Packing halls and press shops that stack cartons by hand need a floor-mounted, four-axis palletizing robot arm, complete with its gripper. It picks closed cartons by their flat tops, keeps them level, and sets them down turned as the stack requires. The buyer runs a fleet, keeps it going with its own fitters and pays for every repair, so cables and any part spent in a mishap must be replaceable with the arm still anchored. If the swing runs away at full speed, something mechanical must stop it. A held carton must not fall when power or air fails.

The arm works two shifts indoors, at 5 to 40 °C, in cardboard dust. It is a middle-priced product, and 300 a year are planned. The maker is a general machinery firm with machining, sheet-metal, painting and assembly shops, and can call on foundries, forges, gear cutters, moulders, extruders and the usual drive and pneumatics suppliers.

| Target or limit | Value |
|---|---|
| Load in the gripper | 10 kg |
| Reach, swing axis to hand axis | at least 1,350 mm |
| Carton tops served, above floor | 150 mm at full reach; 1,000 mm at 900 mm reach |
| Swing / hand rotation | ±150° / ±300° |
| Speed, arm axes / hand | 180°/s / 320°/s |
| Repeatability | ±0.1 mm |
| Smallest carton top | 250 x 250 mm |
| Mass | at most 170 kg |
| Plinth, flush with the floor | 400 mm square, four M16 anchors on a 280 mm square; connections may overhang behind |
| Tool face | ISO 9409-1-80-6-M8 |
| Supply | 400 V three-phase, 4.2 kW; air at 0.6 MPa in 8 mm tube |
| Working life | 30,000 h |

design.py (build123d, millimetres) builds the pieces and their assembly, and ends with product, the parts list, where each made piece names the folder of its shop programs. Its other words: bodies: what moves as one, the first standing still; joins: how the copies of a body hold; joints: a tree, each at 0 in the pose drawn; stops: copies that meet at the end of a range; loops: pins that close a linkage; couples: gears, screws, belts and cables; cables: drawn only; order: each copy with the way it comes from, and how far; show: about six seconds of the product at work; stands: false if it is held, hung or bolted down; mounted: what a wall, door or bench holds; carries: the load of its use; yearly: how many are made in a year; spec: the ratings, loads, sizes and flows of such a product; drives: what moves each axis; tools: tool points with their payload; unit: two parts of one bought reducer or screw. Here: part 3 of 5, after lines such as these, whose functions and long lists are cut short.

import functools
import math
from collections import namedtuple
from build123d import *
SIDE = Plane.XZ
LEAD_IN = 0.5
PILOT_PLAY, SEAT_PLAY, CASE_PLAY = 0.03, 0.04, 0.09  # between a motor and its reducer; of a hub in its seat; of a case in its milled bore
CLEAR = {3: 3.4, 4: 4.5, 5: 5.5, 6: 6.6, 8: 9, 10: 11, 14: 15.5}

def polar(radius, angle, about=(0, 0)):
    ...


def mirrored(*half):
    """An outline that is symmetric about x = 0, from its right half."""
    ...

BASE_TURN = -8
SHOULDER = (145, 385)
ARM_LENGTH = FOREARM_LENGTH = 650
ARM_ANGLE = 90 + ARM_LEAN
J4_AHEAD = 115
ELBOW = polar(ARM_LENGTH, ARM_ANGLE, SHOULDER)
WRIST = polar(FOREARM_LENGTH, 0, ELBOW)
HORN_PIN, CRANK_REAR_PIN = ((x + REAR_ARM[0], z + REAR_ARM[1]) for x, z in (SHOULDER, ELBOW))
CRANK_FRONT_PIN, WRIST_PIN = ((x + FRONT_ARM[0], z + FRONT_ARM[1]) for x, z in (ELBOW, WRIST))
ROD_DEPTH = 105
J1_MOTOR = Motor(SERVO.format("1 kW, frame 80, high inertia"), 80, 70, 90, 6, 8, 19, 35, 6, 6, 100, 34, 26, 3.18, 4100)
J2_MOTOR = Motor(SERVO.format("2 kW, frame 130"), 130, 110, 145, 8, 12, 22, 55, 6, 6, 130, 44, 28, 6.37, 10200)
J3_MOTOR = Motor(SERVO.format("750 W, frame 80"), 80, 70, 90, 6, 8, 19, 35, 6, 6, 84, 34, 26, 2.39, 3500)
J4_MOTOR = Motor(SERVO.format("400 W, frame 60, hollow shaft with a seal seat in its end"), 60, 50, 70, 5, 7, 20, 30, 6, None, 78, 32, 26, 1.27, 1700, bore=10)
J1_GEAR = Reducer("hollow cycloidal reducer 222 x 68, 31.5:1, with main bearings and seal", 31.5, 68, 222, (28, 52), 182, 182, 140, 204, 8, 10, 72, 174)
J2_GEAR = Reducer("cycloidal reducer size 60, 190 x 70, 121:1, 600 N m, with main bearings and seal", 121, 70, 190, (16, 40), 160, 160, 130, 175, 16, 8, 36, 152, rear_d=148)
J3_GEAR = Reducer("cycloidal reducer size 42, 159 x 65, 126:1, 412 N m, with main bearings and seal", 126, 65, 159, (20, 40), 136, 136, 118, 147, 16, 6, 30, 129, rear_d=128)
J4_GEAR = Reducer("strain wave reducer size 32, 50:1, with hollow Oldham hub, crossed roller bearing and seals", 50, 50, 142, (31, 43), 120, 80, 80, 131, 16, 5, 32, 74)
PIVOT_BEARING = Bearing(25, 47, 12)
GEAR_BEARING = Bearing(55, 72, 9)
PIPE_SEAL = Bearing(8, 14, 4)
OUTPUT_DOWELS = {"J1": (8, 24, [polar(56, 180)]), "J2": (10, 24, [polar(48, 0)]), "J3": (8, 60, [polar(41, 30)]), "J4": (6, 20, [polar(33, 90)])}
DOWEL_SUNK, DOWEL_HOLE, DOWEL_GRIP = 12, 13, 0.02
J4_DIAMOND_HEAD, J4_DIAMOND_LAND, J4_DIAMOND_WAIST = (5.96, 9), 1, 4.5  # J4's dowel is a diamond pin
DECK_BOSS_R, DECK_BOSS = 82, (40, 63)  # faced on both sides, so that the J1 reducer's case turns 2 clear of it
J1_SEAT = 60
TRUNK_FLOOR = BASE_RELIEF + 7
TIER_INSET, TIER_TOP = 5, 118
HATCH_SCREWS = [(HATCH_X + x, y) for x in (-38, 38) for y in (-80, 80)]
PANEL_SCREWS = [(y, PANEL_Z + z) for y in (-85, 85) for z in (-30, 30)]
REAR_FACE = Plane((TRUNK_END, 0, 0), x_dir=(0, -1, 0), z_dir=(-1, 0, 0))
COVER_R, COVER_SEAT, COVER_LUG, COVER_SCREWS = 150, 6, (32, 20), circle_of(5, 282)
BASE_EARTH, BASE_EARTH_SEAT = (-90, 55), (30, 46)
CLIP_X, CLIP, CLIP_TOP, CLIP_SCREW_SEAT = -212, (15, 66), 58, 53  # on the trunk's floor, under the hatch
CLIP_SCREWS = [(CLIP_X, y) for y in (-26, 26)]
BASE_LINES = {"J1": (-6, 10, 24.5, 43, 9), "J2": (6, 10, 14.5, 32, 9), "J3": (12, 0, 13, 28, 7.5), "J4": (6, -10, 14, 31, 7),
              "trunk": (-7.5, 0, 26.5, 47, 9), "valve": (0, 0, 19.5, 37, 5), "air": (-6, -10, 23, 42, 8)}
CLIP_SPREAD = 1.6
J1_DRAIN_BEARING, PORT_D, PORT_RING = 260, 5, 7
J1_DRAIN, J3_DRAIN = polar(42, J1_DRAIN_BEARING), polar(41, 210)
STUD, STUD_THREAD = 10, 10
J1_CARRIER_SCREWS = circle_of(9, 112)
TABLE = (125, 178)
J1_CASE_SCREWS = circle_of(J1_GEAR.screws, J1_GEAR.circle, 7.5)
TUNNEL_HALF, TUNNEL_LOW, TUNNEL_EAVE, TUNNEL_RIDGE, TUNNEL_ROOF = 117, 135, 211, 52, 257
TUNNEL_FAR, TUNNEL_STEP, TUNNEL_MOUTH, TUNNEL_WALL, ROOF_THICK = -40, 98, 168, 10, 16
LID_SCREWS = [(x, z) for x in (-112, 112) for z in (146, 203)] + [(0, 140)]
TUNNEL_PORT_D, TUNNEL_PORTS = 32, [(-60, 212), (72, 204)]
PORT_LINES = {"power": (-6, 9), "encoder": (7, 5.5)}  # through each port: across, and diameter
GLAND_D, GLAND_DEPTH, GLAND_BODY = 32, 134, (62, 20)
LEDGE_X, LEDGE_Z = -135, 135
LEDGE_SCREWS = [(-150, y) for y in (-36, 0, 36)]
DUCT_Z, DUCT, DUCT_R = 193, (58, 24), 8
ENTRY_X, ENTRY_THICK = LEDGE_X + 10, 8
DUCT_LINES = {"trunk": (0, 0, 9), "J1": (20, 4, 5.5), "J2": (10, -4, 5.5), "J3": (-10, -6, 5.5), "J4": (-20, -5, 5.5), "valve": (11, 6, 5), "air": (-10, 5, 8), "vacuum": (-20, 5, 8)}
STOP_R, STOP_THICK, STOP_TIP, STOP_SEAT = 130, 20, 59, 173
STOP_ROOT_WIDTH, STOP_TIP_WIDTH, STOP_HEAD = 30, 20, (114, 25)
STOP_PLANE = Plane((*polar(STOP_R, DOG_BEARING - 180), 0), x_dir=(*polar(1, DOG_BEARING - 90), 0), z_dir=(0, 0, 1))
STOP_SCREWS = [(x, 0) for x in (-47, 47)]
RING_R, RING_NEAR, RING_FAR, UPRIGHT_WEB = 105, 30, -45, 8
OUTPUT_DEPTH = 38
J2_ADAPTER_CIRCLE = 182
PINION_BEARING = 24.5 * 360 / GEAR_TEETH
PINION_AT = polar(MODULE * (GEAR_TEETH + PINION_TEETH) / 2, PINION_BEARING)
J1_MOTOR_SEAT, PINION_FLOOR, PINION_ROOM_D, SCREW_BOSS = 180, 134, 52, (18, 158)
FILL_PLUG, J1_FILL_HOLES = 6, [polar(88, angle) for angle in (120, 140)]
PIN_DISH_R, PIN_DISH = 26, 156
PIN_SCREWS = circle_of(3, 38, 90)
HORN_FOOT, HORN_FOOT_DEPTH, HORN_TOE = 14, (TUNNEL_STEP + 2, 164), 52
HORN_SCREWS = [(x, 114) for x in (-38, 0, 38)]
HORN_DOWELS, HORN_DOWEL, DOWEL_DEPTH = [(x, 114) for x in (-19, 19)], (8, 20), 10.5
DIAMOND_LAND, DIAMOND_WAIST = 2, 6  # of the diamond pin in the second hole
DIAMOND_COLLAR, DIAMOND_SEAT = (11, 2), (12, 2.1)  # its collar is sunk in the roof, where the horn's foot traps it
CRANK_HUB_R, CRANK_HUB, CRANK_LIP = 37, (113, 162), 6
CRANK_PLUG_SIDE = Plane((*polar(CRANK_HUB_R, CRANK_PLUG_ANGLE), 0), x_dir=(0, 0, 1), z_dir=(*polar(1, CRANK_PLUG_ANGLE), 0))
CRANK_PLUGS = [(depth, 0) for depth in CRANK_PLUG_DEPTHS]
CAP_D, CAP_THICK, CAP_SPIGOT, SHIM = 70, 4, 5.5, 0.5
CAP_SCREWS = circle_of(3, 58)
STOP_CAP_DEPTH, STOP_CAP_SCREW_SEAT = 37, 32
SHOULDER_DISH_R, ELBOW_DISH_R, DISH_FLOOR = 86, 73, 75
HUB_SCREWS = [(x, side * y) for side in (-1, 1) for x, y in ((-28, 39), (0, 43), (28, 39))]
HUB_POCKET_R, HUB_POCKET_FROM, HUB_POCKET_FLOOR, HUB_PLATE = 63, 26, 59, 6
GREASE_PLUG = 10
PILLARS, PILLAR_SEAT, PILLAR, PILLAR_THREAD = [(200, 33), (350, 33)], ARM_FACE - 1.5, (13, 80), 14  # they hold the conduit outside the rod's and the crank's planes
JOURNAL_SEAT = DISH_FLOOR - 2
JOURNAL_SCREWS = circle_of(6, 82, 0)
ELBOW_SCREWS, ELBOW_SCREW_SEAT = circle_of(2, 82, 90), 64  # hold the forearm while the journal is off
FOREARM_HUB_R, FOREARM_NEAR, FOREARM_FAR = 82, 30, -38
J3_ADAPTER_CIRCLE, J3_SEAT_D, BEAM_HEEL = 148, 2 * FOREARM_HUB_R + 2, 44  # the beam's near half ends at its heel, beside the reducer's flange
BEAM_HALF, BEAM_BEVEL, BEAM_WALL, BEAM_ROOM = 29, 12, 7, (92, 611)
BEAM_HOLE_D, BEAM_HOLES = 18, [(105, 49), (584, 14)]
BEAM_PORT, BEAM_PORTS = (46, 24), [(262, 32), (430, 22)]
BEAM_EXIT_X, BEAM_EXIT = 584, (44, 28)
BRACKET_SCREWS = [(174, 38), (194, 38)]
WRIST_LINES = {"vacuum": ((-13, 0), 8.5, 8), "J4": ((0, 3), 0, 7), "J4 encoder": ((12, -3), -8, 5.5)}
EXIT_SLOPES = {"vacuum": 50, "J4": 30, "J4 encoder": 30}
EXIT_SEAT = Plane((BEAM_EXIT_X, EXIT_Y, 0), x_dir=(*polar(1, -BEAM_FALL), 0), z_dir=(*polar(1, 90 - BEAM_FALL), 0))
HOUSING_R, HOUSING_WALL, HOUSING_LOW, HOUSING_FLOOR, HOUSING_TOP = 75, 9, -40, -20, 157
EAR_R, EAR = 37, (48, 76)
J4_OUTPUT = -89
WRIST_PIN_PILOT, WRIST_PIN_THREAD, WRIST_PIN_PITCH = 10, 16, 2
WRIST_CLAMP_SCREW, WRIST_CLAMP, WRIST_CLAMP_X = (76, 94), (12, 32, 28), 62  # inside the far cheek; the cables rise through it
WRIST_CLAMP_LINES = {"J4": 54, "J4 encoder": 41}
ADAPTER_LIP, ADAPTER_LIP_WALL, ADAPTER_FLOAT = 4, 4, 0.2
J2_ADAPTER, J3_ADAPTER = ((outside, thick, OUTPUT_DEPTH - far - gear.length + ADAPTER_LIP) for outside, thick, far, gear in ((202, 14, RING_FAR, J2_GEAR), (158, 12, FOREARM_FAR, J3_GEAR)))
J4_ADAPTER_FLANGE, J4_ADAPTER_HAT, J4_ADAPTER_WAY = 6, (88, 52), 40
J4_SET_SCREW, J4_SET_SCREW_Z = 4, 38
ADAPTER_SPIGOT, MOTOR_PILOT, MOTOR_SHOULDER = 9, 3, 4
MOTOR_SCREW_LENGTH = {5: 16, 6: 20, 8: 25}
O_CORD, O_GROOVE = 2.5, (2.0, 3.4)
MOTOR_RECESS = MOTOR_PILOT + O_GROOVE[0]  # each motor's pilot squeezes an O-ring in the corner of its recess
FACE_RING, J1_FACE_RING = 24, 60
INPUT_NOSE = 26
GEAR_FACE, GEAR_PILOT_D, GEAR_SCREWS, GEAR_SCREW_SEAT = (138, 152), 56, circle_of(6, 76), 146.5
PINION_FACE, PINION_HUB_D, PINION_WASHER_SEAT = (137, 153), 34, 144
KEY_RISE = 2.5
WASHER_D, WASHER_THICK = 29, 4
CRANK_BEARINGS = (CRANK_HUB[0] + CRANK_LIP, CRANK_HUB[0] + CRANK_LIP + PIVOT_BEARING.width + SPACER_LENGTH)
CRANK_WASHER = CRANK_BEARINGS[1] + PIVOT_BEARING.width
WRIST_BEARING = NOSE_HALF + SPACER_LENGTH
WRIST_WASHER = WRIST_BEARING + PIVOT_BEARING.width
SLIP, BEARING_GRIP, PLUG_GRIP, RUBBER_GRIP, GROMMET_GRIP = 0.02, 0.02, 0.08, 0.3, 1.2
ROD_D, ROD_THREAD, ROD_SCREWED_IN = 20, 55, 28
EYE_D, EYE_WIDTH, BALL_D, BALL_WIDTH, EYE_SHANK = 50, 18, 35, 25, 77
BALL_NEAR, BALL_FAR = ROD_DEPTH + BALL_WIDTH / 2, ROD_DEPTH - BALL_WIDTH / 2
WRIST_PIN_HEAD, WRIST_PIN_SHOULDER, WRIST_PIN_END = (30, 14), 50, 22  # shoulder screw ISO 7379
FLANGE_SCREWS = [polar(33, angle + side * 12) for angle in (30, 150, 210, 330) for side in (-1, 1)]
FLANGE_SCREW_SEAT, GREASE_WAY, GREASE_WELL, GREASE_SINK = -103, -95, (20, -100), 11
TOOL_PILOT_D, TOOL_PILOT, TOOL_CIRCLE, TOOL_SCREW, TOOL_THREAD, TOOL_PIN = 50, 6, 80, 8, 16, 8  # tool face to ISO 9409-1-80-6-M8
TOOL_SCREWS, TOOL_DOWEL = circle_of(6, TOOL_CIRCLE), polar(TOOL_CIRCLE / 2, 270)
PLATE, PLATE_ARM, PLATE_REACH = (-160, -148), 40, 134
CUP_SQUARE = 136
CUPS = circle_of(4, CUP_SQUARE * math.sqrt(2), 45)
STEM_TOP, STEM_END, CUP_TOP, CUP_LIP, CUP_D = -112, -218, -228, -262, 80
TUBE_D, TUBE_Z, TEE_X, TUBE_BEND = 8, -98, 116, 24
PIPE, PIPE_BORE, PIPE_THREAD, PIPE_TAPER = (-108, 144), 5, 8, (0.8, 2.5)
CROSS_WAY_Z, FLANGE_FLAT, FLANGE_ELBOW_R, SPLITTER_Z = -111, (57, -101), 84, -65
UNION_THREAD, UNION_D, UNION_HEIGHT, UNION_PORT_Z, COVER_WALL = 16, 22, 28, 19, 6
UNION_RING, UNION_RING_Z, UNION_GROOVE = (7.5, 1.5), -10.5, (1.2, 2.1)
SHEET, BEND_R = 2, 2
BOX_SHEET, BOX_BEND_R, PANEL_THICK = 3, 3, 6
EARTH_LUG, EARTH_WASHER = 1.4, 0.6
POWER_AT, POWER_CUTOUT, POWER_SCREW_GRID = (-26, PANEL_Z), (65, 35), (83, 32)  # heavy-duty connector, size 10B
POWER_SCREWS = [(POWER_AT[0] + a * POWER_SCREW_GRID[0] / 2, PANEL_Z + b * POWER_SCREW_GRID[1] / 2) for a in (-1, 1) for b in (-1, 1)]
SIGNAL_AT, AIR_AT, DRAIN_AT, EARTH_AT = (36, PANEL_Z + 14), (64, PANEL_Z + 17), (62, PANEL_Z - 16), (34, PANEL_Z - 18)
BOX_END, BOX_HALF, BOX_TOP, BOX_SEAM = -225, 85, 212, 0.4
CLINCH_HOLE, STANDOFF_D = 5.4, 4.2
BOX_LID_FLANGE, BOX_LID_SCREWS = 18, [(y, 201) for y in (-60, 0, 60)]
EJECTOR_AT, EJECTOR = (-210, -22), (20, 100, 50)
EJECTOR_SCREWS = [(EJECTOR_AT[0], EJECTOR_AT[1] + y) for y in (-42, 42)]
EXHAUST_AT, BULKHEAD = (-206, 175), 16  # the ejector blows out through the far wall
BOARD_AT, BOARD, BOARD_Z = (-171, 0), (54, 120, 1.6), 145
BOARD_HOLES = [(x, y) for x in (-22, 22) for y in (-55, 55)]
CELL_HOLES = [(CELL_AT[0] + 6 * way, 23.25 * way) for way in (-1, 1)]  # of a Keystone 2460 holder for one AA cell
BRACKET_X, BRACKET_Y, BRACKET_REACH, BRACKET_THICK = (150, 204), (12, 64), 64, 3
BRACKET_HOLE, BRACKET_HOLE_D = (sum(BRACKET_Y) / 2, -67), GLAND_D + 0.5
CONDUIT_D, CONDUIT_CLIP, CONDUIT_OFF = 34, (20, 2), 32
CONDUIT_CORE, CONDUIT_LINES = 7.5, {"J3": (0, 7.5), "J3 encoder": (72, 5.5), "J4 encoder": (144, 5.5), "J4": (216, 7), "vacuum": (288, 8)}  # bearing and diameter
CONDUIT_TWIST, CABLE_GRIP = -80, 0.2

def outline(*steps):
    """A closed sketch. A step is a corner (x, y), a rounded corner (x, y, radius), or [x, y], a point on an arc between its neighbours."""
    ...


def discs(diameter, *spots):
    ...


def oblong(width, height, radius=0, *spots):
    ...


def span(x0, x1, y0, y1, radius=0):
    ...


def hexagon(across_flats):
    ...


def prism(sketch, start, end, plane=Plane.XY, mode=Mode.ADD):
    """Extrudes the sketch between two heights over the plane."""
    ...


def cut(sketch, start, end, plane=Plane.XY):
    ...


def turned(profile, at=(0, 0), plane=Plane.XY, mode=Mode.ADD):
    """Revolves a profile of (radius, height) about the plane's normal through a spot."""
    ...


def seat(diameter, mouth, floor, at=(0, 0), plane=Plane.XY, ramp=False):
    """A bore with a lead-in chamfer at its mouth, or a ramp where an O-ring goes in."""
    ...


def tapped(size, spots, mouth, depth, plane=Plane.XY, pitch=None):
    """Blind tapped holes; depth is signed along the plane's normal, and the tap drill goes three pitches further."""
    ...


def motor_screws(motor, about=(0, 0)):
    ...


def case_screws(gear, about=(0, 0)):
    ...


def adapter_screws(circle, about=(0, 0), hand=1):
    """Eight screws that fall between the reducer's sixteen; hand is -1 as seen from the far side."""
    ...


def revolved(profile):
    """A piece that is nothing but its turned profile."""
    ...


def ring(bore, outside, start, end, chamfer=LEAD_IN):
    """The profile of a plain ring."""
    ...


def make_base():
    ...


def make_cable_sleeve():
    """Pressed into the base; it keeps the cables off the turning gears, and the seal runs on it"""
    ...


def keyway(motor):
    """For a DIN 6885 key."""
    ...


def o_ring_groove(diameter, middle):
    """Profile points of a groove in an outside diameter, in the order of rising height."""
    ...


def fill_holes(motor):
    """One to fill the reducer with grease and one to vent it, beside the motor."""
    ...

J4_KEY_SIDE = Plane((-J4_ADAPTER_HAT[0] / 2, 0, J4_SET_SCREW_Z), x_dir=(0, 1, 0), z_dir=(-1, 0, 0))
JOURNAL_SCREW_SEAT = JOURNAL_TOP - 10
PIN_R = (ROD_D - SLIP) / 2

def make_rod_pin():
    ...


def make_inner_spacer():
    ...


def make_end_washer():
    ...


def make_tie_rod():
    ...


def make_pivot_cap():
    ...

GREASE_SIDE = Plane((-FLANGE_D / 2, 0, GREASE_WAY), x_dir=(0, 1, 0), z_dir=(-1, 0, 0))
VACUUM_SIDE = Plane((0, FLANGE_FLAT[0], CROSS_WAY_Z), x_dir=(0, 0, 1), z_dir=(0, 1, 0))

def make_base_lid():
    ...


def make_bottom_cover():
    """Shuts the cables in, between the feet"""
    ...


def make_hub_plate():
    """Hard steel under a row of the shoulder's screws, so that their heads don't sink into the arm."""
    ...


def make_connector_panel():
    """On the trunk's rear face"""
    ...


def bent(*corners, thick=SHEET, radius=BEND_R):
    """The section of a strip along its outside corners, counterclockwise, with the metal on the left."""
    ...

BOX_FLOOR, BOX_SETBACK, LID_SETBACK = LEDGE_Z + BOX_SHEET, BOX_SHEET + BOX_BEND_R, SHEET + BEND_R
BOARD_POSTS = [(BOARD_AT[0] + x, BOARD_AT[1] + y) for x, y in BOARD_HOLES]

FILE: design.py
def make_conduit_bracket():
    """Holds the conduit's end behind the forearm"""
    with BuildPart() as bracket:
        section = bent((BRACKET_X[1], -BEAM_HALF), (BRACKET_X[0], -BEAM_HALF), (BRACKET_X[0], -BEAM_HALF - BRACKET_REACH), thick=BRACKET_THICK, radius=BRACKET_THICK)
        prism(section, -BRACKET_Y[1], -BRACKET_Y[0], SIDE)
        cut(discs(CLEAR[5], *BRACKET_SCREWS), -BEAM_HALF - BRACKET_THICK, -BEAM_HALF)
        cut(discs(BRACKET_HOLE_D, BRACKET_HOLE), BRACKET_X[0], BRACKET_X[0] + BRACKET_THICK, Plane.YZ)
    return bracket.part


def make_encoder_board():
    """Joins the four encoders to their trunk cable, and backs up their turn counters from a lithium cell"""
    with BuildPart() as board:
        prism(oblong(*BOARD[:2], 3), 0, BOARD[2])
        cut(discs(3.2, *BOARD_HOLES), 0, BOARD[2])
        cut(discs(2.65, *CELL_HOLES), 0, BOARD[2])
    return board.part


# ---------------------------------------------------------------- bought parts

HEAD = {3: (5.5, 2.5), 4: (7, 3), 5: (8.5, 4), 6: (10, 5), 8: (13, 6), 10: (16, 8), 14: (21, 12)}
NUT = {12: 18, 16: 24, 20: 30, 32: 41}


@functools.cache
def screw(standard, size, length):
    """Cap, button, countersunk and set screws, with their hexagon sockets."""
    r, tip = size / 2, [(0, -length), (size / 2, -length, min(0.6, 0.12 * size))]
    head, top, key = {
        "ISO4762": ([(r, 0), (HEAD[size][0] / 2, 0), (HEAD[size][0] / 2, size, 0.08 * size), (0, size)], size, HEAD[size][1]),
        "ISO7380": ([(r, 0), (0.95 * size, 0), (0.95 * size, 0.1 * size), (0.75 * size, 0.35 * size), (0.42 * size, 0.55 * size), (0, 0.55 * size)], 0.55 * size, 0.6 * size),
        "ISO10642": ([(r, -0.62 * size), (1.12 * size, 0), (0, 0)], 0, 0.65 * size),
        "ISO4026": ([(r, 0), (0, 0)], 0, r),
    }[standard]
    with BuildPart() as piece:
        turned(tip + head)
        cut(hexagon(key), top, top - 0.45 * size)
    return piece.part


def nut(size, height):
    across = NUT[size]
    with BuildPart() as piece:
        turned([(size / 2, 0), (across / 2, 0), (0.58 * across, 0.06 * across), (0.58 * across, height - 0.06 * across), (across / 2, height), (size / 2, height)])
        prism(hexagon(across), 0, height, mode=Mode.INTERSECT)
    return piece.part


def dowel(diameter, length):
    return revolved([(0, 0), (diameter / 2, 0, diameter / 10), (diameter / 2, length, diameter / 10), (0, length)])


def make_diamond_pin():
    """Its head keeps two lands, set across the line to the horn's round dowel, so that the holes' distance may be off by 0.04"""
    (diameter, length), land = HORN_DOWEL, DIAMOND_LAND / 2
    shank, head, lead = (diameter + DOWEL_GRIP) / 2, (diameter - SLIP) / 2, diameter / 10
    corner, collar, shoulder = math.sqrt(head**2 - land**2), DIAMOND_COLLAR[0] / 2, length / 2 - DIAMOND_COLLAR[1]
    with BuildPart() as pin:
        turned([(0, 0), (shank, 0, lead), (shank, shoulder), (collar, shoulder), (collar, length / 2), (head, length / 2), (head, length, lead), (0, length)])
        for side in (-1, 1):
            cut(outline((side * land, -corner), (side * DIAMOND_WAIST / 2, 0), (side * land, corner), (side * land, diameter), (side * diameter, 0), (side * land, -diameter)), length / 2, length)
    return pin.part


def make_j4_dowel():
    """A diamond pin, head first. Its lands are set across the line to J4's axis, so that its distance from the pilot may be off by 0.1"""
    (diameter, length, _), (head_d, head_length), land = OUTPUT_DOWELS["J4"], J4_DIAMOND_HEAD, J4_DIAMOND_LAND / 2
    shank, head, lead = diameter / 2, head_d / 2, diameter / 10
    corner = math.sqrt(head**2 - land**2)
    with BuildPart() as pin:
        turned([(0, 0), (head, 0, lead), (head, head_length), (shank, head_length), (shank, length, lead), (0, length)])
        for side in (-1, 1):
            cut(outline((-corner, side * land), (0, side * J4_DIAMOND_WAIST / 2), (corner, side * land), (diameter, side * land), (0, side * diameter), (-diameter, side * land)), 0, head_length)
    return pin.part


def bearing_rings(bearing, ball=0):
    bore, outside, width = bearing.bore / 2, bearing.outside / 2, bearing.width
    split = bore + 0.32 * (outside - bore)
    ridge = lambda gap: [(split + gap + rise, z) for rise, z in ((0, width / 4 - gap), (ball, width / 4 - gap), (ball, 3 * width / 4 + gap), (0, 3 * width / 4 + gap)) if ball]
    race = lambda gap: [(split + gap, 0), *ridge(gap), (split + gap, width)]
    return revolved([(bore, width), (bore, 0), *race(0)]), revolved([(outside, width, 0.3), (outside, 0, 0.3), *race(0.1)])


def o_ring(bore, cord=O_CORD):
    with BuildPart() as piece:
        Torus((bore + cord) / 2, cord / 2)
    return piece.part


def pilot_ring(gear):
    """The O-ring that seals a reducer's pilot or its adapter's spigot, as it sits stretched on the groove's root."""
    return o_ring(gear.pilot_d - ADAPTER_FLOAT - 2 * O_GROOVE[0])


def lip_seal(seal):
    """Its open side, which faces the grease, lies on z = 0."""
    bore, outside, width = seal.bore / 2, (seal.outside + RUBBER_GRIP) / 2, seal.width
    lip, wall, toe = (seal.outside - seal.bore) / 16, (seal.outside - seal.bore) / 8, width / 14
    return revolved([(outside, 0), (outside, width), (bore + lip, width), (bore, 5 * toe), (bore + lip, toe), (bore + lip + 0.75 * wall, toe), (bore + lip + 0.75 * wall, width - wall),
                     (outside - wall, width - wall), (outside - wall, 0)])


SOCKET, SOCKET_HEIGHT, PLUG = 12, 6, (30, 18, 16)


def sockets(motor):
    """Where the power and the encoder socket stand, as (across, along) on the motor's +x side."""
    return (10, motor.body - 16), (-10, motor.body + motor.brake + motor.encoder / 2)


def motor_length(motor):
    return motor.body + motor.brake + motor.encoder


def motor_section(motor):
    """A square with its corners scooped out for the flange screws and their key."""
    half = motor.frame / 2
    notch = motor.circle / 2 / math.sqrt(2) - HEAD[motor.screw][0] / 2 - 1
    corner = [(half, notch, 1.5), (notch, notch, HEAD[motor.screw][0] / 2), (notch, half, 1.5)]
    return outline(*mirrored(*((x, -y, radius) for x, y, radius in reversed(corner)), *corner))


def servo_motor(motor):
    """Stator with flange, rotor with keyed shaft, brake, and encoder; the mounting face is z = 0 and the shaft points to -z."""
    half, journal, core, tail = motor.frame / 2, motor.shaft / 2 + 3, motor.frame / 4, motor.shaft / 2 - 2
    brake_top, top, shaft = motor.body + motor.brake, motor_length(motor), (motor.shaft - SLIP) / 2
    power, signal = sockets(motor)
    with BuildPart() as stator:
        prism(oblong(motor.frame, motor.frame) & discs(motor.circle + 2 * motor.screw + 3), 0, motor.flange)
        prism(motor_section(motor), motor.flange, motor.body)
        turned([(0, -MOTOR_PILOT), ((motor.pilot - PILOT_PLAY) / 2, -MOTOR_PILOT, LEAD_IN), ((motor.pilot - PILOT_PLAY) / 2, 0), (0, 0)])
        prism(oblong(SOCKET, SOCKET, 0, power), half, half + SOCKET_HEIGHT, Plane.YZ)
        cut(discs(2 * journal + 0.06), -MOTOR_PILOT, motor.body)
        cut(discs(2 * core + 1), 14, motor.body - 12)
        cut(discs(CLEAR[motor.screw], *motor_screws(motor)), 0, motor.flange)
    with BuildPart() as rotor:
        turned([(0, -motor.shaft_length), (shaft, -motor.shaft_length, LEAD_IN), (shaft, -MOTOR_SHOULDER), (journal, -MOTOR_SHOULDER), (journal, 14.2), (core, 14.2), (core, motor.body - 12.2),
                (journal, motor.body - 12.2), (journal, motor.body - 1), (tail, motor.body - 1), (tail, motor.body + 10), (1.3 * core, motor.body + 10), (1.3 * core, motor.body + 14), (tail, motor.body + 14),
                (tail, brake_top + 8), (core, brake_top + 8), (core, brake_top + 9), (0, brake_top + 9)])
        prism(span(0, motor.shaft / 2 + KEY_RISE, -motor.key / 2 + 0.01, motor.key / 2 - 0.01), -motor.shaft_length + 3 + (PIPE_SEAL.width if motor.bore else 0), -MOTOR_SHOULDER - 7)
        if motor.bore:
            cut(discs(motor.bore), -motor.shaft_length, top)
            seat(PIPE_SEAL.outside, -motor.shaft_length, PIPE_SEAL.width + LEAD_IN - motor.shaft_length)
        else:
            tapped(motor.tip_screw, [(0, 0)], -motor.shaft_length, 17)
    with BuildPart() as brake:
        prism(motor_section(motor), motor.body, brake_top)
        cut(discs(2 * tail + 1), motor.body, brake_top)
        cut(discs(2.6 * core + 2), motor.body + 9.8, motor.body + 14.2)
    with BuildPart() as encoder:
        prism(discs(0.85 * motor.frame), brake_top, top)
        fillet(encoder.edges().group_by(Axis.Z)[-1], 4)
        prism(oblong(SOCKET, SOCKET, 0, signal), core + 3, half + SOCKET_HEIGHT, Plane.YZ)
        cut(discs(2 * core + 4), brake_top, top - COVER_WALL)
        if motor.bore:
            cut(discs(UNION_THREAD), brake_top, top)
    return stator.part, rotor.part, brake.part, encoder.part


def make_plug():
    """An angled plug; it goes on along -z, and its cable leaves along +x."""
    length, width, height = PLUG
    with BuildPart() as plug:
        prism(span(-width / 2, length - width / 2, -width / 2, width / 2, 3), 0, height)
        fillet(plug.edges().group_by(Axis.Z)[-1], 2)
        cut(oblong(SOCKET - PLUG_GRIP, SOCKET - PLUG_GRIP), 0, SOCKET_HEIGHT)
    return plug.part


def o_ring_height(gear):
    return (gear.flange[1] + gear.length) / 2

def reducer_case(gear):
    """The output face is z = 0, and the motor stands on the +z side."""
    inner, body, (low, high), floor = gear.output_d / 2 + 0.05, (gear.body_d - CASE_PLAY) / 2, gear.flange, gear.length - ADAPTER_LIP - 1
    pilot, rear = body, [(gear.rear_d / 2, gear.length, LEAD_IN), (gear.rear_d / 2, floor), (inner, floor)] if gear.rear_d else [(inner, gear.length)]
    if gear.pilot_d < gear.body_d:
        pilot, rear = (gear.pilot_d - PILOT_PLAY) / 2, [(30, gear.length), (30, 29), (inner, 29)]
    with BuildPart() as case:
        turned([(inner, 5), (body, 5, LEAD_IN), (body, low), (gear.flange_d / 2, low, LEAD_IN), (gear.flange_d / 2, high, LEAD_IN), (pilot, high), *o_ring_groove(2 * pilot, o_ring_height(gear)),
                (pilot, gear.length, LEAD_IN), *rear, (inner, 22.05), (inner + 4, 22.05), (inner + 4, 11.95), (inner, 11.95)])
        cut(discs(CLEAR[gear.screw], *case_screws(gear)), low, high)
    return case.part


def reducer_output(axis, gear, length, bore, room, seal=FACE_RING, port=None):
    """The grooves in its face take O-rings that keep the grease from the screws."""
    outside, (pin, _, dowels), hand = (gear.output_d - SEAT_PLAY) / 2, OUTPUT_DOWELS[axis], HANDS[axis]
    groove = lambda inside, *at: cut(discs(inside + 2 * O_GROOVE[1], *at) - discs(inside, *at), 0, O_GROOVE[0])
    with BuildPart() as output:
        turned([(bore / 2, 0), (outside, 0, LEAD_IN), (outside, 12), (outside + 4, 12), (outside + 4, 22), (outside, 22), (outside, length),
                (gear.input_d / 2 + 0.5, length), (gear.input_d / 2 + 0.5, room), (bore / 2, room)])
        for size, spots, depth in OUTPUT_THREADS[axis]:
            tapped(size, spots, 0, depth)
        cut(discs(pin, *((x, hand * y) for x, y in dowels)), 0, DOWEL_HOLE)
        groove(seal)
        if port:
            cut(discs(PORT_D, (port[0], hand * port[1])), 0, length)
            groove(PORT_RING, (port[0], hand * port[1]))
    return output.part


HUB_SET_SCREW_Z = HOUSING_LOW - J4_OUTPUT + J4_SET_SCREW_Z


def reducer_input(gear, motor, motor_face, wave_generator=False):
    """The keyed input gear, which a screw draws against the end of the motor's shaft, or the wave generator, whose hub has a set screw."""
    top, floor, bore = motor_face - MOTOR_SHOULDER - 4, motor_face - motor.shaft_length, motor.bore or CLEAR[motor.tip_screw]
    with BuildPart() as piece:
        turned(ring(bore, gear.input_d, INPUT_NOSE, top, 0))
        if wave_generator:
            turned(ring(bore, 59, 31, 43, 0))
            cut(discs(J4_SET_SCREW, (0, HUB_SET_SCREW_Z)), 0, -gear.input_d, SIDE)
        seat(motor.shaft, top, floor)
        cut(keyway(motor), floor, top)
    return piece.part


def make_j1_sun():
    low, top = 41, GEAR_FACE[0] - J1_SEAT
    with BuildPart() as sun:
        turned([(24.5, low), (J1_GEAR.input_d / 2, low), (J1_GEAR.input_d / 2, top - 9), (46, top - 9), (46, top), ((GEAR_PILOT_D - PILOT_PLAY) / 2, top), ((GEAR_PILOT_D - PILOT_PLAY) / 2, top + 3, LEAD_IN), (24.5, top + 3)])
        cut(discs(5, *GEAR_SCREWS), top - 9, top)
    return sun.part


def make_rod_end():
    """The eye lies about z, and the shank points to +x."""
    with BuildPart() as end:
        turned(ring(BALL_WIDTH, EYE_D, -EYE_WIDTH / 2, EYE_WIDTH / 2, 1.5))
        prism(outline((12, -20), (32, -12), (32, 12), (12, 20)), -EYE_WIDTH / 2, EYE_WIDTH / 2)
        turned([(0, 22), (9, 22), (13.75, 32), (13.75, EYE_SHANK - 13), (17, EYE_SHANK - 10), (17, EYE_SHANK, LEAD_IN), (0, EYE_SHANK)], plane=Plane.YZ)
        cut(oblong(50, 50) - oblong(50, 30), EYE_SHANK - 14, EYE_SHANK, Plane.YZ)
        Sphere(BALL_D / 2, mode=Mode.SUBTRACT)
        cut(discs(ROD_D), EYE_SHANK - 35, EYE_SHANK, Plane.YZ)
    return end.part


def make_rod_ball():
    with BuildPart() as ball:
        Sphere(BALL_D / 2 - 0.04)
        prism(discs(BALL_D + 2) - discs(ROD_D), -BALL_WIDTH / 2, BALL_WIDTH / 2, mode=Mode.INTERSECT)
    return ball.part


def make_wrist_pin():
    """A shoulder screw; its head clamps the rod end's ball and the bush against the lug."""
    (head, height), neck = WRIST_PIN_HEAD, -WRIST_PIN_SHOULDER
    with BuildPart() as pin:
        turned([(0, neck - WRIST_PIN_END), (WRIST_PIN_THREAD / 2, neck - WRIST_PIN_END, 1), (WRIST_PIN_THREAD / 2, neck), (PIN_R, neck, LEAD_IN), (PIN_R, 0), (head / 2, 0, LEAD_IN), (head / 2, height, 1.2), (0, height)])
        cut(hexagon(10), height, height - 8)
    return pin.part


def grip(diameter, *spots):
    """A hole in rubber that grips a line."""
    return discs(diameter - CABLE_GRIP, *spots)


def make_harness_clip():
    """Grips each line behind the panel, so that their twist in J1 doesn't reach the connectors"""
    screws = [(0, y) for _, y in CLIP_SCREWS]
    with BuildPart() as clip:
        prism(oblong(*CLIP, 2), TRUNK_FLOOR, CLIP_TOP)
        cut(discs(CLEAR[5], *screws), TRUNK_FLOOR, CLIP_TOP)
        cut(discs(10, *screws), CLIP_SCREW_SEAT, CLIP_TOP)
        for _, y, _, z, diameter in BASE_LINES.values():
            cut(grip(diameter, (CLIP_SPREAD * y, z)), -CLIP[0], CLIP[0], Plane.YZ)
    return clip.part


def make_wrist_clamp():
    """Grips the J4 cables, so that the wrist pivot's flexing doesn't reach their plugs"""
    (x, z), (thick, reach, long), wall = WRIST_CLAMP_SCREW, WRIST_CLAMP, HOUSING_R - HOUSING_WALL
    with BuildPart() as clamp:
        prism(span(x + thick / 2 - long, x + thick / 2, wall - reach, wall, 2), z - thick / 2, z + thick / 2)
        cut(discs(4, WRIST_CLAMP_SCREW), -wall, thick - wall, SIDE)
        for name, y in WRIST_CLAMP_LINES.items():
            cut(grip(WRIST_LINES[name][2], (WRIST_CLAMP_X, y)), z - thick, z + thick)
    return clamp.part


def make_clip_pillar():
    with BuildPart() as pillar:
        prism(hexagon(PILLAR[0]), 0, PILLAR[1])
        turned([(0, 2 - PILLAR_THREAD), (4, 2 - PILLAR_THREAD, 0.6), (4, 0), (0, 0)])
        tapped(8, [(0, 0)], PILLAR[1], -PILLAR_THREAD)
    return pillar.part


CONDUIT_RISE = CONDUIT_D / 2 + CONDUIT_CLIP[1]


def make_conduit_clip():
    """A P-clip that stands on z = 0 and lies about x."""
    (width, thick), middle = CONDUIT_CLIP, (CONDUIT_OFF, CONDUIT_RISE)
    with BuildPart() as clip:
        prism(discs(CONDUIT_D + 2 * thick, middle) + span(-width / 2, CONDUIT_OFF, 0, thick) - grip(CONDUIT_D, middle), -width / 2, width / 2, Plane.YZ)
        cut(discs(CLEAR[8]), 0, thick)
    return clip.part


def threaded_fitting(size, thread, across, body_d, height, bore, capped=False):
    """A fitting that is screwed into a wall at z = 0."""
    with BuildPart() as fitting:
        turned([(bore / 2, -thread), (size / 2, -thread, LEAD_IN), (size / 2, 0), (body_d / 2, 0), (body_d / 2, height, 1), (bore / 2, height)])
        prism(hexagon(across) - discs(size), 0, min(7, height / 2))
        if capped:
            prism(discs(bore), height - 3, height)
    return fitting.part


def conduit_insert(hand):
    """The rubber insert that grips the five lines in a conduit's fitting."""
    prism(discs(27), -8, 0)
    for bearing, diameter in CONDUIT_LINES.values():
        cut(grip(diameter, polar(CONDUIT_CORE, hand * bearing)), -8, 0)


def make_conduit_gland():
    """A low round body with a locking screw."""
    body, height = GLAND_BODY
    screw_at = polar(body / 2 - 7, 135)
    with BuildPart() as gland:
        turned([(13.5, -12), (GLAND_D / 2, -12, LEAD_IN), (GLAND_D / 2, 0), (body / 2, 0), (body / 2, height, 2.5), ((CONDUIT_D + 0.5) / 2, height, 1), ((CONDUIT_D + 0.5) / 2, 6), (13.5, 6)])
        turned([(0, height), (3.8, height), (3.8, height + 2.2, 1.2), (0, height + 2.2)], screw_at)
        cut(Pos(*screw_at) * hexagon(2.5), height + 0.4, height + 3)
        conduit_insert(1)
    return gland.part


def make_conduit_fitting():
    with BuildPart() as fitting:
        add(threaded_fitting(GLAND_D, 12, 44, 43, 26, 27))
        cut(discs(CONDUIT_D + 0.5), 10, 26)
        conduit_insert(-1)
    return fitting.part


def make_power_connector():
    with BuildPart() as connector:
        prism(oblong(93, 43, 4), 0, 4)
        prism(oblong(72, 43, 5), 4, 26)
        prism(oblong(62, 33, 3), -22, 0)
        cut(oblong(64, 35, 3), 12, 26)
        cut(discs(CLEAR[4], *((x - POWER_AT[0], y - POWER_AT[1]) for x, y in POWER_SCREWS)), 0, 4)
    return connector.part


def make_earth_lug():
    with BuildPart() as lug:
        prism(discs(10) + span(0, 9, -2, 2), 0, EARTH_LUG)
        prism(span(7, 14, -2, 2), 0, 4)
        cut(discs(5.3), 0, EARTH_LUG)
    return lug.part


def make_grommet():
    """Seals a port of the tunnel, and grips a motor's two cables"""
    r = (TUNNEL_PORT_D + GROMMET_GRIP) / 2
    with BuildPart() as grommet:
        turned([(0, -TUNNEL_WALL), (r, -TUNNEL_WALL, 1), (r, 0), (r + 2.5, 0), (r + 2.5, 2, LEAD_IN), (0, 2)])
        for x, diameter in PORT_LINES.values():
            cut(grip(diameter, (x, 0)), -TUNNEL_WALL, 2)
    return grommet.part


def beam_grommet(lines=()):
    """Shuts a port in the beam's far side"""
    with BuildPart() as grommet:
        prism(oblong(*BEAM_PORT, 10), -BEAM_HALF, BEAM_WALL - BEAM_HALF)
        prism(oblong(BEAM_PORT[0] + 4, BEAM_PORT[1] + 4, 12), -BEAM_HALF - 2, -BEAM_HALF)
        for spot, _, diameter in lines:
            cut(grip(diameter, spot), -BEAM_HALF - 2, 0)
    return grommet.part


EXIT_WAYS = {name: Plane((0, 0, -BEAM_WALL / 2), x_dir=(0, -1, 0), z_dir=(math.cos(math.radians(slope)), 0, math.sin(math.radians(slope)))) for name, slope in EXIT_SLOPES.items()}


def make_exit_grommet():
    """The wrist's lines leave the beam through it at a slant; a lip at each end catches under the beam's wall"""
    (length, width), under = BEAM_EXIT, -BEAM_WALL - 0.5
    with BuildPart() as grommet:
        prism(oblong(length + 2 * RUBBER_GRIP, width + 2 * RUBBER_GRIP, 4), under, 0)
        prism(oblong(length + 5, width + 5, 6), 0, 2)
        prism(oblong(length + 5, width - 8, 4), under - 2, under)
        for name, (_, depth, diameter) in WRIST_LINES.items():
            cut(grip(diameter, (depth, 0)), -30, 30, EXIT_WAYS[name])
    return grommet.part


def make_cable_entry():
    """Grips the lines in the duct, so that their twist in J1 doesn't reach the board's plugs or the ejector"""
    with BuildPart() as entry:
        prism(oblong(DUCT[0] + GROMMET_GRIP, DUCT[1] + GROMMET_GRIP, DUCT_R + GROMMET_GRIP / 2), -ENTRY_THICK / 2, ENTRY_THICK / 2, Plane.YZ)
        for y, z, diameter in DUCT_LINES.values():
            cut(grip(diameter, (y, z)), -ENTRY_THICK, ENTRY_THICK, Plane.YZ)
    return entry.part


def make_hole_plug():
    r = (BEAM_HOLE_D + RUBBER_GRIP) / 2
    return revolved([(0, -1), (r - 1.5, -1), (r - 1.5, -BEAM_WALL), (r, -BEAM_WALL, LEAD_IN), (r, 0), (r + 0.8, 0), (r + 0.8, 1, LEAD_IN), (0, 1)])


def make_clinch_nut():
    return revolved([(2, -0.9), (CLINCH_HOLE / 2, -0.9), (CLINCH_HOLE / 2, 0), (3.95, 0), (3.95, 2), (2, 2)])


def make_ejector():
    with BuildPart() as ejector:
        prism(oblong(*EJECTOR[:2], 2), 0, EJECTOR[2])
        cut(discs(CLEAR[4], *((0, y - EJECTOR_AT[1]) for _, y in EJECTOR_SCREWS)), 0, EJECTOR[2])
    return ejector.part


def make_cup_stem():
    with BuildPart() as stem:
        turned([(2.5, STEM_END - 9), (5, STEM_END - 9), (5, STEM_END), (5.5, STEM_END), (5.5, PLATE[0] - 12), (8, PLATE[0] - 12, 1), (8, STEM_TOP, LEAD_IN), (5, STEM_TOP), (5, STEM_TOP - 10), (2.5, STEM_TOP - 10)])
    return stem.part


def make_cup_fitting():
    with BuildPart() as fitting:
        prism(hexagon(36), CUP_TOP, STEM_END)
        turned([(3, CUP_TOP), (10, CUP_TOP), (10, CUP_TOP - 5), (16, CUP_TOP - 5), (16, CUP_TOP - 7), (3, CUP_TOP - 7)])
        cut(discs(10), CUP_TOP, STEM_END)
    return fitting.part


def make_cup():
    r = CUP_D / 2
    return revolved([(10, CUP_TOP), (10, CUP_TOP - 5), (r - 11, CUP_TOP - 5), (r - 4, CUP_TOP - 17), (r - 12, CUP_TOP - 24), (r - 3, CUP_LIP), (r - 1, CUP_LIP), (r - 1, CUP_LIP + 1.5),
                     (r - 8, CUP_TOP - 24), (r, CUP_TOP - 18), (r, CUP_TOP - 16), (r - 9, CUP_TOP, 1.5)])


def push_in_port(plane):
    """One port of a push-in fitting, outward along the plane's normal."""
    turned([(0, 0), (6.5, 0), (6.5, 17), (5, 17), (5, 19), (7, 19), (7, 21, LEAD_IN), (0, 21)], plane=plane)
    cut(discs(TUBE_D - PLUG_GRIP), 9, 21, plane)


def elbow_fitting(reach):
    """The port points to +x at the origin; the stud's seat is reach below it."""
    with BuildPart() as elbow:
        turned([(0, -reach - 8), (STUD / 2, -reach - 8), (STUD / 2, -reach), (6.8, -reach), (6.8, 7, 2), (0, 7)])
        prism(hexagon(14), -reach, 6 - reach)
        push_in_port(Plane.YZ)
        cut(discs(5), -3, 9, Plane.YZ)
        cut(discs(4), -reach - 8, 0)
    return elbow.part


UNION_Z = HOUSING_LOW + J4_ADAPTER_HAT[1] + motor_length(J4_MOTOR)


def rotary_union():
    """The body, which is screwed into the J4 motor's cover at z = 0 and has its port toward +y, and the spindle, whose plain socket slips over the pipe.
    An O-ring seals the socket and takes the spindle round, so union and flange each come off by themselves"""
    spindle, collar, bearing, low, socket = 6, 7, (8, 4, 10), -15, PIPE[1] + 1 - UNION_Z
    with BuildPart() as body:
        turned([(0, -COVER_WALL), (UNION_THREAD / 2, -COVER_WALL, LEAD_IN), (UNION_THREAD / 2, 0), (UNION_D / 2, 0), (UNION_D / 2, UNION_HEIGHT, 1.5), (0, UNION_HEIGHT)])
        prism(hexagon(24), 0, 7)
        push_in_port(Plane.ZX.offset(6).shift_origin((0, 6, UNION_PORT_Z)))
        cut(discs(PIPE_BORE, (UNION_PORT_Z, 0)), 0, 15, Plane.ZX)
        cut(discs(PIPE_BORE), 0, UNION_PORT_Z + 3)
        cut(discs(2 * spindle + 0.06), -COVER_WALL, 14)
        cut(discs(2 * bearing[0] + 0.06), bearing[1] - 0.05, bearing[2] + 0.05)
    with BuildPart() as rotor:
        turned([(PIPE_BORE / 2, low), (collar, low, LEAD_IN), (collar, -COVER_WALL - 1), (spindle, -COVER_WALL - 1), (spindle, bearing[1]), (bearing[0], bearing[1]),
                (bearing[0], bearing[2]), (spindle, bearing[2]), (spindle, 13.95), (PIPE_BORE / 2, 13.95)])
        seat(TUBE_D + 0.2, low, socket)
        cut(discs(TUBE_D + 2 * UNION_GROOVE[0]), UNION_RING_Z - UNION_GROOVE[1] / 2, UNION_RING_Z + UNION_GROOVE[1] / 2)
    return body.part, rotor.part


def tee_fitting(stem=0):
    """The run lies along y and the branch points to +z; the splitter's branch is a stem that plugs into another fitting."""
    with BuildPart() as tee:
        prism(oblong(15, 15, 3), -7.5, 7.5)
        for plane in (SIDE, Plane.ZX):
            push_in_port(plane)
        if stem:
            turned([(0, 0), (6.5, 0), (6.5, stem - 16), (TUBE_D / 2, stem - 14), (TUBE_D / 2, stem, LEAD_IN), (0, stem)])
        else:
            push_in_port(Plane.XY)
        cut(discs(5), -9, 9, SIDE)
        cut(discs(4), 0, stem or 9)
    return tee.part


def make_branch_tube():
    """From an elbow at the origin, along +x and round to a tee toward -y."""
    reach, across = TEE_X - CUP_SQUARE / 2, CUP_SQUARE / 2
    with BuildPart() as tube:
        with BuildLine() as way:
            FilletPolyline((9, 0), (reach, 0), (reach, 9 - across), radius=TUBE_BEND)
        sweep(Plane.YZ.offset(9) * (discs(TUBE_D) - discs(5)), way.line)
    return tube.part


# ---------------------------------------------------------------- places

FLIP = Rot(180, 0, 0)


def side_view(at=(0, 0), angle=0, depth=0):
    """A frame in side view, with its z toward the near side."""
    return Pos(at[0], -depth, at[1]) * Rot(90, 0, 0) * Rot(0, 0, angle)


def spread(frame, spots, height, flipped=False):
    return [frame * Pos(x, y, height) * (FLIP if flipped else Location()) for x, y in spots]


TABLE_AT = Location()
BASE_AT = Rot(0, 0, BASE_TURN)
PANEL_AT = BASE_AT * REAR_FACE.location
ARM_AT = side_view(SHOULDER, ARM_ANGLE)
ELBOW_AT = side_view(ELBOW)
JOURNAL_AT = side_view(ELBOW, ARM_ANGLE)
PIVOT_AT = side_view(WRIST)
HOUSING_AT = Pos(WRIST[0], 0, WRIST[1])
HAND_AT = HOUSING_AT * Pos(J4_AHEAD, 0, 0)
J1_CASE_AT = Pos(0, 0, J1_SEAT) * Rot(0, 0, 7.5)
J2_AT, J3_AT, J4_AT = side_view(SHOULDER, 0, OUTPUT_DEPTH) * FLIP, side_view(ELBOW, 0, OUTPUT_DEPTH) * FLIP, HAND_AT * Pos(0, 0, J4_OUTPUT)
J2_ADAPTER_AT, J3_ADAPTER_AT, J4_ADAPTER_AT = side_view(SHOULDER, 0, RING_FAR) * FLIP, side_view(ELBOW, 0, FOREARM_FAR) * FLIP, HAND_AT * Pos(0, 0, HOUSING_LOW)
J2_FACE, J3_FACE, J4_FACE = OUTPUT_DEPTH - RING_FAR + J2_ADAPTER[1], OUTPUT_DEPTH - FOREARM_FAR + J3_ADAPTER[1], HOUSING_LOW - J4_OUTPUT + J4_ADAPTER_HAT[1]
PINION_PLACE = Pos(*PINION_AT, 0) * Rot(0, 0, PINION_BEARING + 180)
# each motor with its frame, turned so that its sockets face the cables, and the ways its two plugs are turned
MOTORS = {"J1": (J1_MOTOR, Pos(*PINION_AT, J1_MOTOR_SEAT) * Rot(0, 0, 180), (-90, -90)), "J2": (J2_MOTOR, J2_AT * Pos(0, 0, J2_FACE) * Rot(0, 0, 90), (-90, -90)),
          "J3": (J3_MOTOR, J3_AT * Pos(0, 0, J3_FACE) * Rot(0, 0, -90), (0, 0)), "J4": (J4_MOTOR, J4_AT * Pos(0, 0, J4_FACE) * Rot(0, 0, 90), (90, 0))}
PLUGS = {axis: [frame * Plane.YZ.location * Pos(*spot, motor.frame / 2) * Rot(0, 0, turn) for spot, turn in zip(sockets(motor), turns)] for axis, (motor, frame, turns) in MOTORS.items()}
MOTOR_RINGS = {axis: frame * Pos(0, 0, -(MOTOR_PILOT + MOTOR_RECESS) / 2) for axis, (_, frame, _) in MOTORS.items()}
OUTPUTS = {"J1": BASE_AT * Pos(0, 0, J1_SEAT), "J2": ARM_AT * Pos(0, 0, OUTPUT_DEPTH) * FLIP, "J3": JOURNAL_AT * Pos(0, 0, OUTPUT_DEPTH) * FLIP, "J4": J4_AT}
HANDS = {"J1": 1, "J2": -1, "J3": -1, "J4": 1}  # -1: turned over, so that its y runs against the link's
DOWELS = {axis: spread(OUTPUTS[axis], [(x, HANDS[axis] * y) for x, y in spots], length - DOWEL_SUNK if axis == "J4" else DOWEL_SUNK, True) for axis, (_, length, spots) in OUTPUT_DOWELS.items()}
HORN_DOWEL_AT, DIAMOND_PIN_AT = spread(TABLE_AT, [(x, -depth) for x, depth in HORN_DOWELS], TUNNEL_ROOF - HORN_DOWEL[1] / 2)
PIN_PLACES = [side_view(HORN_PIN), side_view(CRANK_REAR_PIN), side_view(CRANK_FRONT_PIN)]
RODS = [side_view(HORN_PIN, ARM_ANGLE, ROD_DEPTH), side_view(CRANK_FRONT_PIN, 0, ROD_DEPTH)]
FAR_EYES = [rod * Pos(ARM_LENGTH, 0, 0) * Rot(0, 0, 180) for rod in RODS]
FACE_RINGS = [output * Pos(0, 0, O_GROOVE[0] - O_CORD / 2) for output in OUTPUTS.values()]
PORT_RINGS = [OUTPUTS[axis] * Pos(x, HANDS[axis] * y, O_GROOVE[0] - O_CORD / 2) for axis, (x, y) in (("J1", J1_DRAIN), ("J3", J3_DRAIN))]
CAPS, STOP_CAP_AT = [ELBOW_AT * Pos(0, 0, CRANK_HUB[1]), PIVOT_AT * FLIP * Pos(0, 0, EAR[1])], PIVOT_AT * Pos(0, 0, EAR[1])
BEARINGS = [*(ELBOW_AT * Pos(0, 0, depth) for depth in CRANK_BEARINGS), PIVOT_AT * Pos(0, 0, WRIST_BEARING), PIVOT_AT * FLIP * Pos(0, 0, WRIST_BEARING)]
WASHERS = [*(pin * Pos(0, 0, BALL_FAR) * FLIP for pin in PIN_PLACES), ELBOW_AT * Pos(0, 0, CRANK_WASHER),
           PIVOT_AT * Pos(0, 0, WRIST_WASHER), PIVOT_AT * FLIP * Pos(0, 0, WRIST_WASHER), PINION_PLACE * Pos(0, 0, PINION_WASHER_SEAT) * FLIP]
CLINCH_NUTS = [*spread(TABLE_AT, EJECTOR_SCREWS, LEDGE_Z, True), *spread(Plane.YZ.location, BOX_LID_SCREWS, BOX_END + BOX_SHEET + SHEET)]
BRACKET_FITTING_AT = ELBOW_AT * Pos(BRACKET_X[0], *BRACKET_HOLE) * Rot(0, -90, 0) * Rot(0, 0, CONDUIT_TWIST)
ELBOW_FITTINGS = [HAND_AT * Pos(x, y, TUBE_Z) * Rot(0, 0, 0 if x > 0 else 180) for x, y in CUPS]
TEES = [HAND_AT * Pos(x, 0, TUBE_Z) for x in (TEE_X, -TEE_X)]
FLANGE_ELBOW_AT = HAND_AT * VACUUM_SIDE.offset(FLANGE_ELBOW_R - FLANGE_FLAT[0]).location
SPLITTER_AT = HAND_AT * Pos(0, FLANGE_ELBOW_R, SPLITTER_Z) * Rot(0, 0, 90) * FLIP
UNION_AT = HAND_AT * Pos(0, 0, UNION_Z)
ELBOW_REACH = TUBE_Z - STEM_TOP
DRAIN_ELBOW_AT = BASE_AT * Pos(*J1_DRAIN, DECK_BOSS[0] - ELBOW_REACH) * Rot(0, 0, J1_DRAIN_BEARING) * FLIP
EARTHS = [frame * Pos(*spot, seat_z) * FLIP * Rot(0, 0, 180) for frame, spot, seat_z in ((PANEL_AT, EARTH_AT, 0), (BASE_AT, BASE_EARTH, BASE_EARTH_SEAT[1]))]
GROMMETS = [place * Rot(0, 0, turn) for place, turn in zip(spread(side_view(), TUNNEL_PORTS, TUNNEL_FAR, True), (180, 0))]
SILENCER_AT = side_view(EXHAUST_AT, 0, -BOX_HALF) * FLIP
CONDUIT_CLIPS = spread(ARM_AT, PILLARS, PILLAR_SEAT + PILLAR[1])
EXIT_AT = ELBOW_AT * EXIT_SEAT.location

# name: standard, size, length, and where each copy stands
SCREWS = {
    "Clip screw": ("ISO4762", 5, 50, spread(BASE_AT, CLIP_SCREWS, CLIP_SCREW_SEAT)),
    "Cover screw": ("ISO7380", 5, 10, spread(BASE_AT, COVER_SCREWS, COVER_SEAT - SHEET, True)),
    "Base lid screw": ("ISO7380", 5, 12, spread(BASE_AT, HATCH_SCREWS, TIER_TOP + SHEET)),
    "Panel screw": ("ISO7380", 5, 16, spread(PANEL_AT, PANEL_SCREWS, PANEL_THICK)),
    "Connector screw": ("ISO4762", 4, 10, spread(PANEL_AT, POWER_SCREWS, PANEL_THICK + 4)),
    "Earth screw": ("ISO4762", 5, 8, [place * Pos(0, 0, EARTH_LUG + EARTH_WASHER) for place in EARTHS]),
    "J1 carrier screw": ("ISO4762", 10, 35, spread(BASE_AT, J1_CARRIER_SCREWS, DECK_BOSS[0], True)),
    "J1 case screw": ("ISO4762", 10, 40, spread(TABLE_AT, J1_CASE_SCREWS, J1_SEAT + J1_GEAR.flange[0], True)),
    "Finger screw": ("ISO4762", 10, 45, spread(STOP_PLANE.location, STOP_SCREWS, STOP_SEAT + STOP_HEAD[1])),
    "Gear screw": ("ISO4762", 5, 16, spread(TABLE_AT, GEAR_SCREWS, GEAR_SCREW_SEAT)),
    **{f"{axis} motor screw": ("ISO4762", motor.screw, MOTOR_SCREW_LENGTH[motor.screw], spread(frame, motor_screws(motor), motor.flange)) for axis, (motor, frame, _) in MOTORS.items()},
    "J2 case screw": ("ISO4762", 8, 40, spread(J2_AT, case_screws(J2_GEAR), J2_GEAR.flange[0], True)),
    "J2 adapter screw": ("ISO4762", 8, 30, spread(J2_ADAPTER_AT, adapter_screws(J2_ADAPTER_CIRCLE, hand=-1), J2_ADAPTER[1])),
    "J2 input screw": ("ISO4762", 6, 30, spread(J2_AT, [(0, 0)], INPUT_NOSE, True)),
    "Hub screw": ("ISO4762", 14, 50, spread(ARM_AT, HUB_SCREWS, HUB_POCKET_FLOOR + HUB_PLATE)),
    "Pillar screw": ("ISO4762", 8, 12, [clip * Pos(0, 0, CONDUIT_CLIP[1]) for clip in CONDUIT_CLIPS]),
    "Grease plug": ("ISO4026", GREASE_PLUG, 10, spread(ARM_AT, [(0, 0)], DISH_FLOOR)),
    "Horn screw": ("ISO4762", 10, 30, spread(TABLE_AT, [(x, -depth) for x, depth in HORN_SCREWS], TUNNEL_ROOF + HORN_FOOT)),
    "Side lid screw": ("ISO7380", 4, 10, spread(side_view(), LID_SCREWS, TUNNEL_MOUTH + SHEET)),
    "Rear box screw": ("ISO7380", 5, 10, spread(TABLE_AT, LEDGE_SCREWS, BOX_FLOOR)),
    "Rear lid screw": ("ISO7380", 4, 8, spread(Plane.YZ.location, BOX_LID_SCREWS, BOX_END, True)),
    "Ejector screw": ("ISO4762", 4, 55, spread(TABLE_AT, EJECTOR_SCREWS, BOX_FLOOR + EJECTOR[2])),
    "Board screw": ("ISO4762", 3, 6, spread(TABLE_AT, BOARD_POSTS, BOARD_Z + BOARD[2])),
    "J3 case screw": ("ISO4762", 6, 35, spread(J3_AT, case_screws(J3_GEAR), J3_GEAR.flange[0], True)),
    "J3 adapter screw": ("ISO4762", 6, 25, spread(J3_ADAPTER_AT, adapter_screws(J3_ADAPTER_CIRCLE, hand=-1), J3_ADAPTER[1])),
    "J3 input screw": ("ISO4762", 6, 40, spread(J3_AT, [(0, 0)], INPUT_NOSE, True)),
    "Elbow screw": ("ISO4762", 8, 40, spread(JOURNAL_AT, ELBOW_SCREWS, ELBOW_SCREW_SEAT)),
    "Journal screw": ("ISO4762", 10, 60, spread(JOURNAL_AT, JOURNAL_SCREWS, JOURNAL_SCREW_SEAT)),
    "Bracket screw": ("ISO4762", 5, 10, spread(ELBOW_AT, BRACKET_SCREWS, -BEAM_HALF - BRACKET_THICK, True)),
    "Pin screw": ("ISO4762", 6, 30, [place for pin in PIN_PLACES for place in spread(pin, PIN_SCREWS, PIN_DISH - 6)]),

    "End screw": ("ISO10642", 6, 16, [washer * Pos(0, 0, WASHER_THICK) for washer in WASHERS]),
    "Cap screw": ("ISO10642", 4, 12, [place for cap in CAPS for place in spread(cap, CAP_SCREWS, CAP_THICK)]),
    "Stop cap screw": ("ISO4762", 4, 40, spread(STOP_CAP_AT, CAP_SCREWS, STOP_CAP_SCREW_SEAT)),
    "J4 case screw": ("ISO4762", 5, 30, spread(J4_AT, case_screws(J4_GEAR), J4_GEAR.flange[0], True)),
    "J4 input screw": ("ISO4026", J4_SET_SCREW, 6, [J4_ADAPTER_AT * J4_KEY_SIDE.offset((J4_GEAR.input_d - SLIP - J4_ADAPTER_HAT[0]) / 2).location]),
    "Clamp screw": ("ISO7380", 4, 16, spread(PIVOT_AT, [WRIST_CLAMP_SCREW], -HOUSING_R, True)),
    "Flange screw": ("ISO4762", 6, 25, spread(HAND_AT, FLANGE_SCREWS, FLANGE_SCREW_SEAT, True)),
    "Fill plug": ("ISO4026", FILL_PLUG, 8, [*spread(TABLE_AT, J1_FILL_HOLES, TABLE[1] - 2), *spread(J2_ADAPTER_AT, fill_holes(J2_MOTOR), J2_ADAPTER[1]),
                                            *spread(J3_ADAPTER_AT, fill_holes(J3_MOTOR), J3_ADAPTER[1]), HAND_AT * GREASE_SIDE.offset(-2).location, *spread(JOURNAL_AT, [J3_DRAIN], JOURNAL_SEAT),
                                            J4_ADAPTER_AT * J4_KEY_SIDE.location, *spread(ELBOW_AT * CRANK_PLUG_SIDE.location, CRANK_PLUGS, -1)]),
    "Gripper screw": ("ISO4762", TOOL_SCREW, 45, spread(HAND_AT, TOOL_SCREWS, PLATE[0], True)),
}
# output: screw size, spots and thread depth
OUTPUT_THREADS = {"J1": [(10, J1_CARRIER_SCREWS, 18)], "J2": [(14, HUB_SCREWS, 26)], "J3": [(10, JOURNAL_SCREWS, 21), (8, ELBOW_SCREWS, 17)], "J4": [(6, FLANGE_SCREWS, 13)]}


def screws(name):
    standard, size, length, places = SCREWS[name]
    return [place * screw(standard, size, length) for place in places]


if __name__ == "__main__":
    stator, rotor, brake, encoder = (dict(zip(MOTORS, parts)) for parts in zip(*(servo_motor(motor) for motor, *_ in MOTORS.values())))
    motor_at = {axis: frame for axis, (_, frame, _) in MOTORS.items()}
    inner_ring, outer_ring = bearing_rings(PIVOT_BEARING)
    gear_inner_ring, gear_outer_ring = bearing_rings(GEAR_BEARING, ball=3.5)
    plug, rod_pin, tie_rod, rod_end, rod_ball, lock_nut = make_plug(), make_rod_pin(), make_tie_rod(), make_rod_end(), make_rod_ball(), nut(ROD_D, 18)
    cap, washer, spacer, grommet, hole_plug, hub_plate, pillar, clip = make_pivot_cap(), make_end_washer(), make_inner_spacer(), make_grommet(), make_hole_plug(), make_hub_plate(), make_clip_pillar(), make_conduit_clip()
    stem, stem_nut, cup, cup_fitting, elbow, tee, branch_tube = make_cup_stem(), nut(16, 8), make_cup(), make_cup_fitting(), elbow_fitting(ELBOW_REACH), tee_fitting(), make_branch_tube()
    clinch_nut, horn_dowel, standoff, j2_ring, j3_ring = make_clinch_nut(), dowel(*HORN_DOWEL), revolved(ring(3, STANDOFF_D, 0, BOARD_Z - LEDGE_Z, 0)), pilot_ring(J2_GEAR), pilot_ring(J3_GEAR)
    face_ring, port_ring, shim = o_ring(FACE_RING), o_ring(PORT_RING), revolved(ring(37, PIVOT_BEARING.outside - 0.1, -SHIM, 0, 0))
    motor_ring = {axis: o_ring(motor.pilot - 2 * O_CORD) for axis, (motor, *_) in MOTORS.items()}
    output_dowel = {axis: make_j4_dowel() if axis == "J4" else dowel(diameter, length) for axis, (diameter, length, _) in OUTPUT_DOWELS.items()}
    earth_lug, earth_washer = make_earth_lug(), revolved(ring(5.3, 10, 0, EARTH_WASHER, 0))
    union_body, union_spindle = rotary_union()
    assembly = Compound(children=[
        BASE_AT * make_base(),  # Base-1
        BASE_AT * Pos(0, 0, TIER_TOP) * make_base_lid(),  # Base lid-1
        *screws("Base lid screw"),  # Base lid screw
        BASE_AT * Pos(0, 0, COVER_SEAT - SHEET) * make_bottom_cover(),  # Bottom cover-1
        *screws("Cover screw"),  # Cover screw
        BASE_AT * Pos(CLIP_X, 0, 0) * make_harness_clip(),  # Harness clip-1
        *screws("Clip screw"),  # Clip screw
        PANEL_AT * make_connector_panel(),  # Connector panel-1
        *screws("Panel screw"),  # Panel screw
        PANEL_AT * Pos(*POWER_AT, PANEL_THICK) * make_power_connector(),  # Power connector-1
        *screws("Connector screw"),  # Connector screw
        PANEL_AT * Pos(*SIGNAL_AT, PANEL_THICK) * threaded_fitting(20, 12, 24, 23, 14, 8),  # Signal socket-1
        PANEL_AT * Pos(*AIR_AT, PANEL_THICK) * threaded_fitting(BULKHEAD, 16, 19, 17, 10, TUBE_D),  # Air inlet-1
        PANEL_AT * Pos(*DRAIN_AT, PANEL_THICK) * threaded_fitting(BULKHEAD, 16, 19, 17, 16, TUBE_D, capped=True),  # Grease outlet-1
        *[place * earth_lug for place in EARTHS],  # Earth lug
        *[place * Pos(0, 0, EARTH_LUG) * earth_washer for place in EARTHS],  # Earth washer
        *screws("Earth screw"),  # Earth screw
        BASE_AT * make_cable_sleeve(),  # Cable sleeve-1
        OUTPUTS["J1"] * reducer_output("J1", J1_GEAR, 58, 48, 40, J1_FACE_RING, J1_DRAIN),  # J1 reducer carrier-1
        DOWELS["J1"][0] * output_dowel["J1"],  # J1 dowel-1
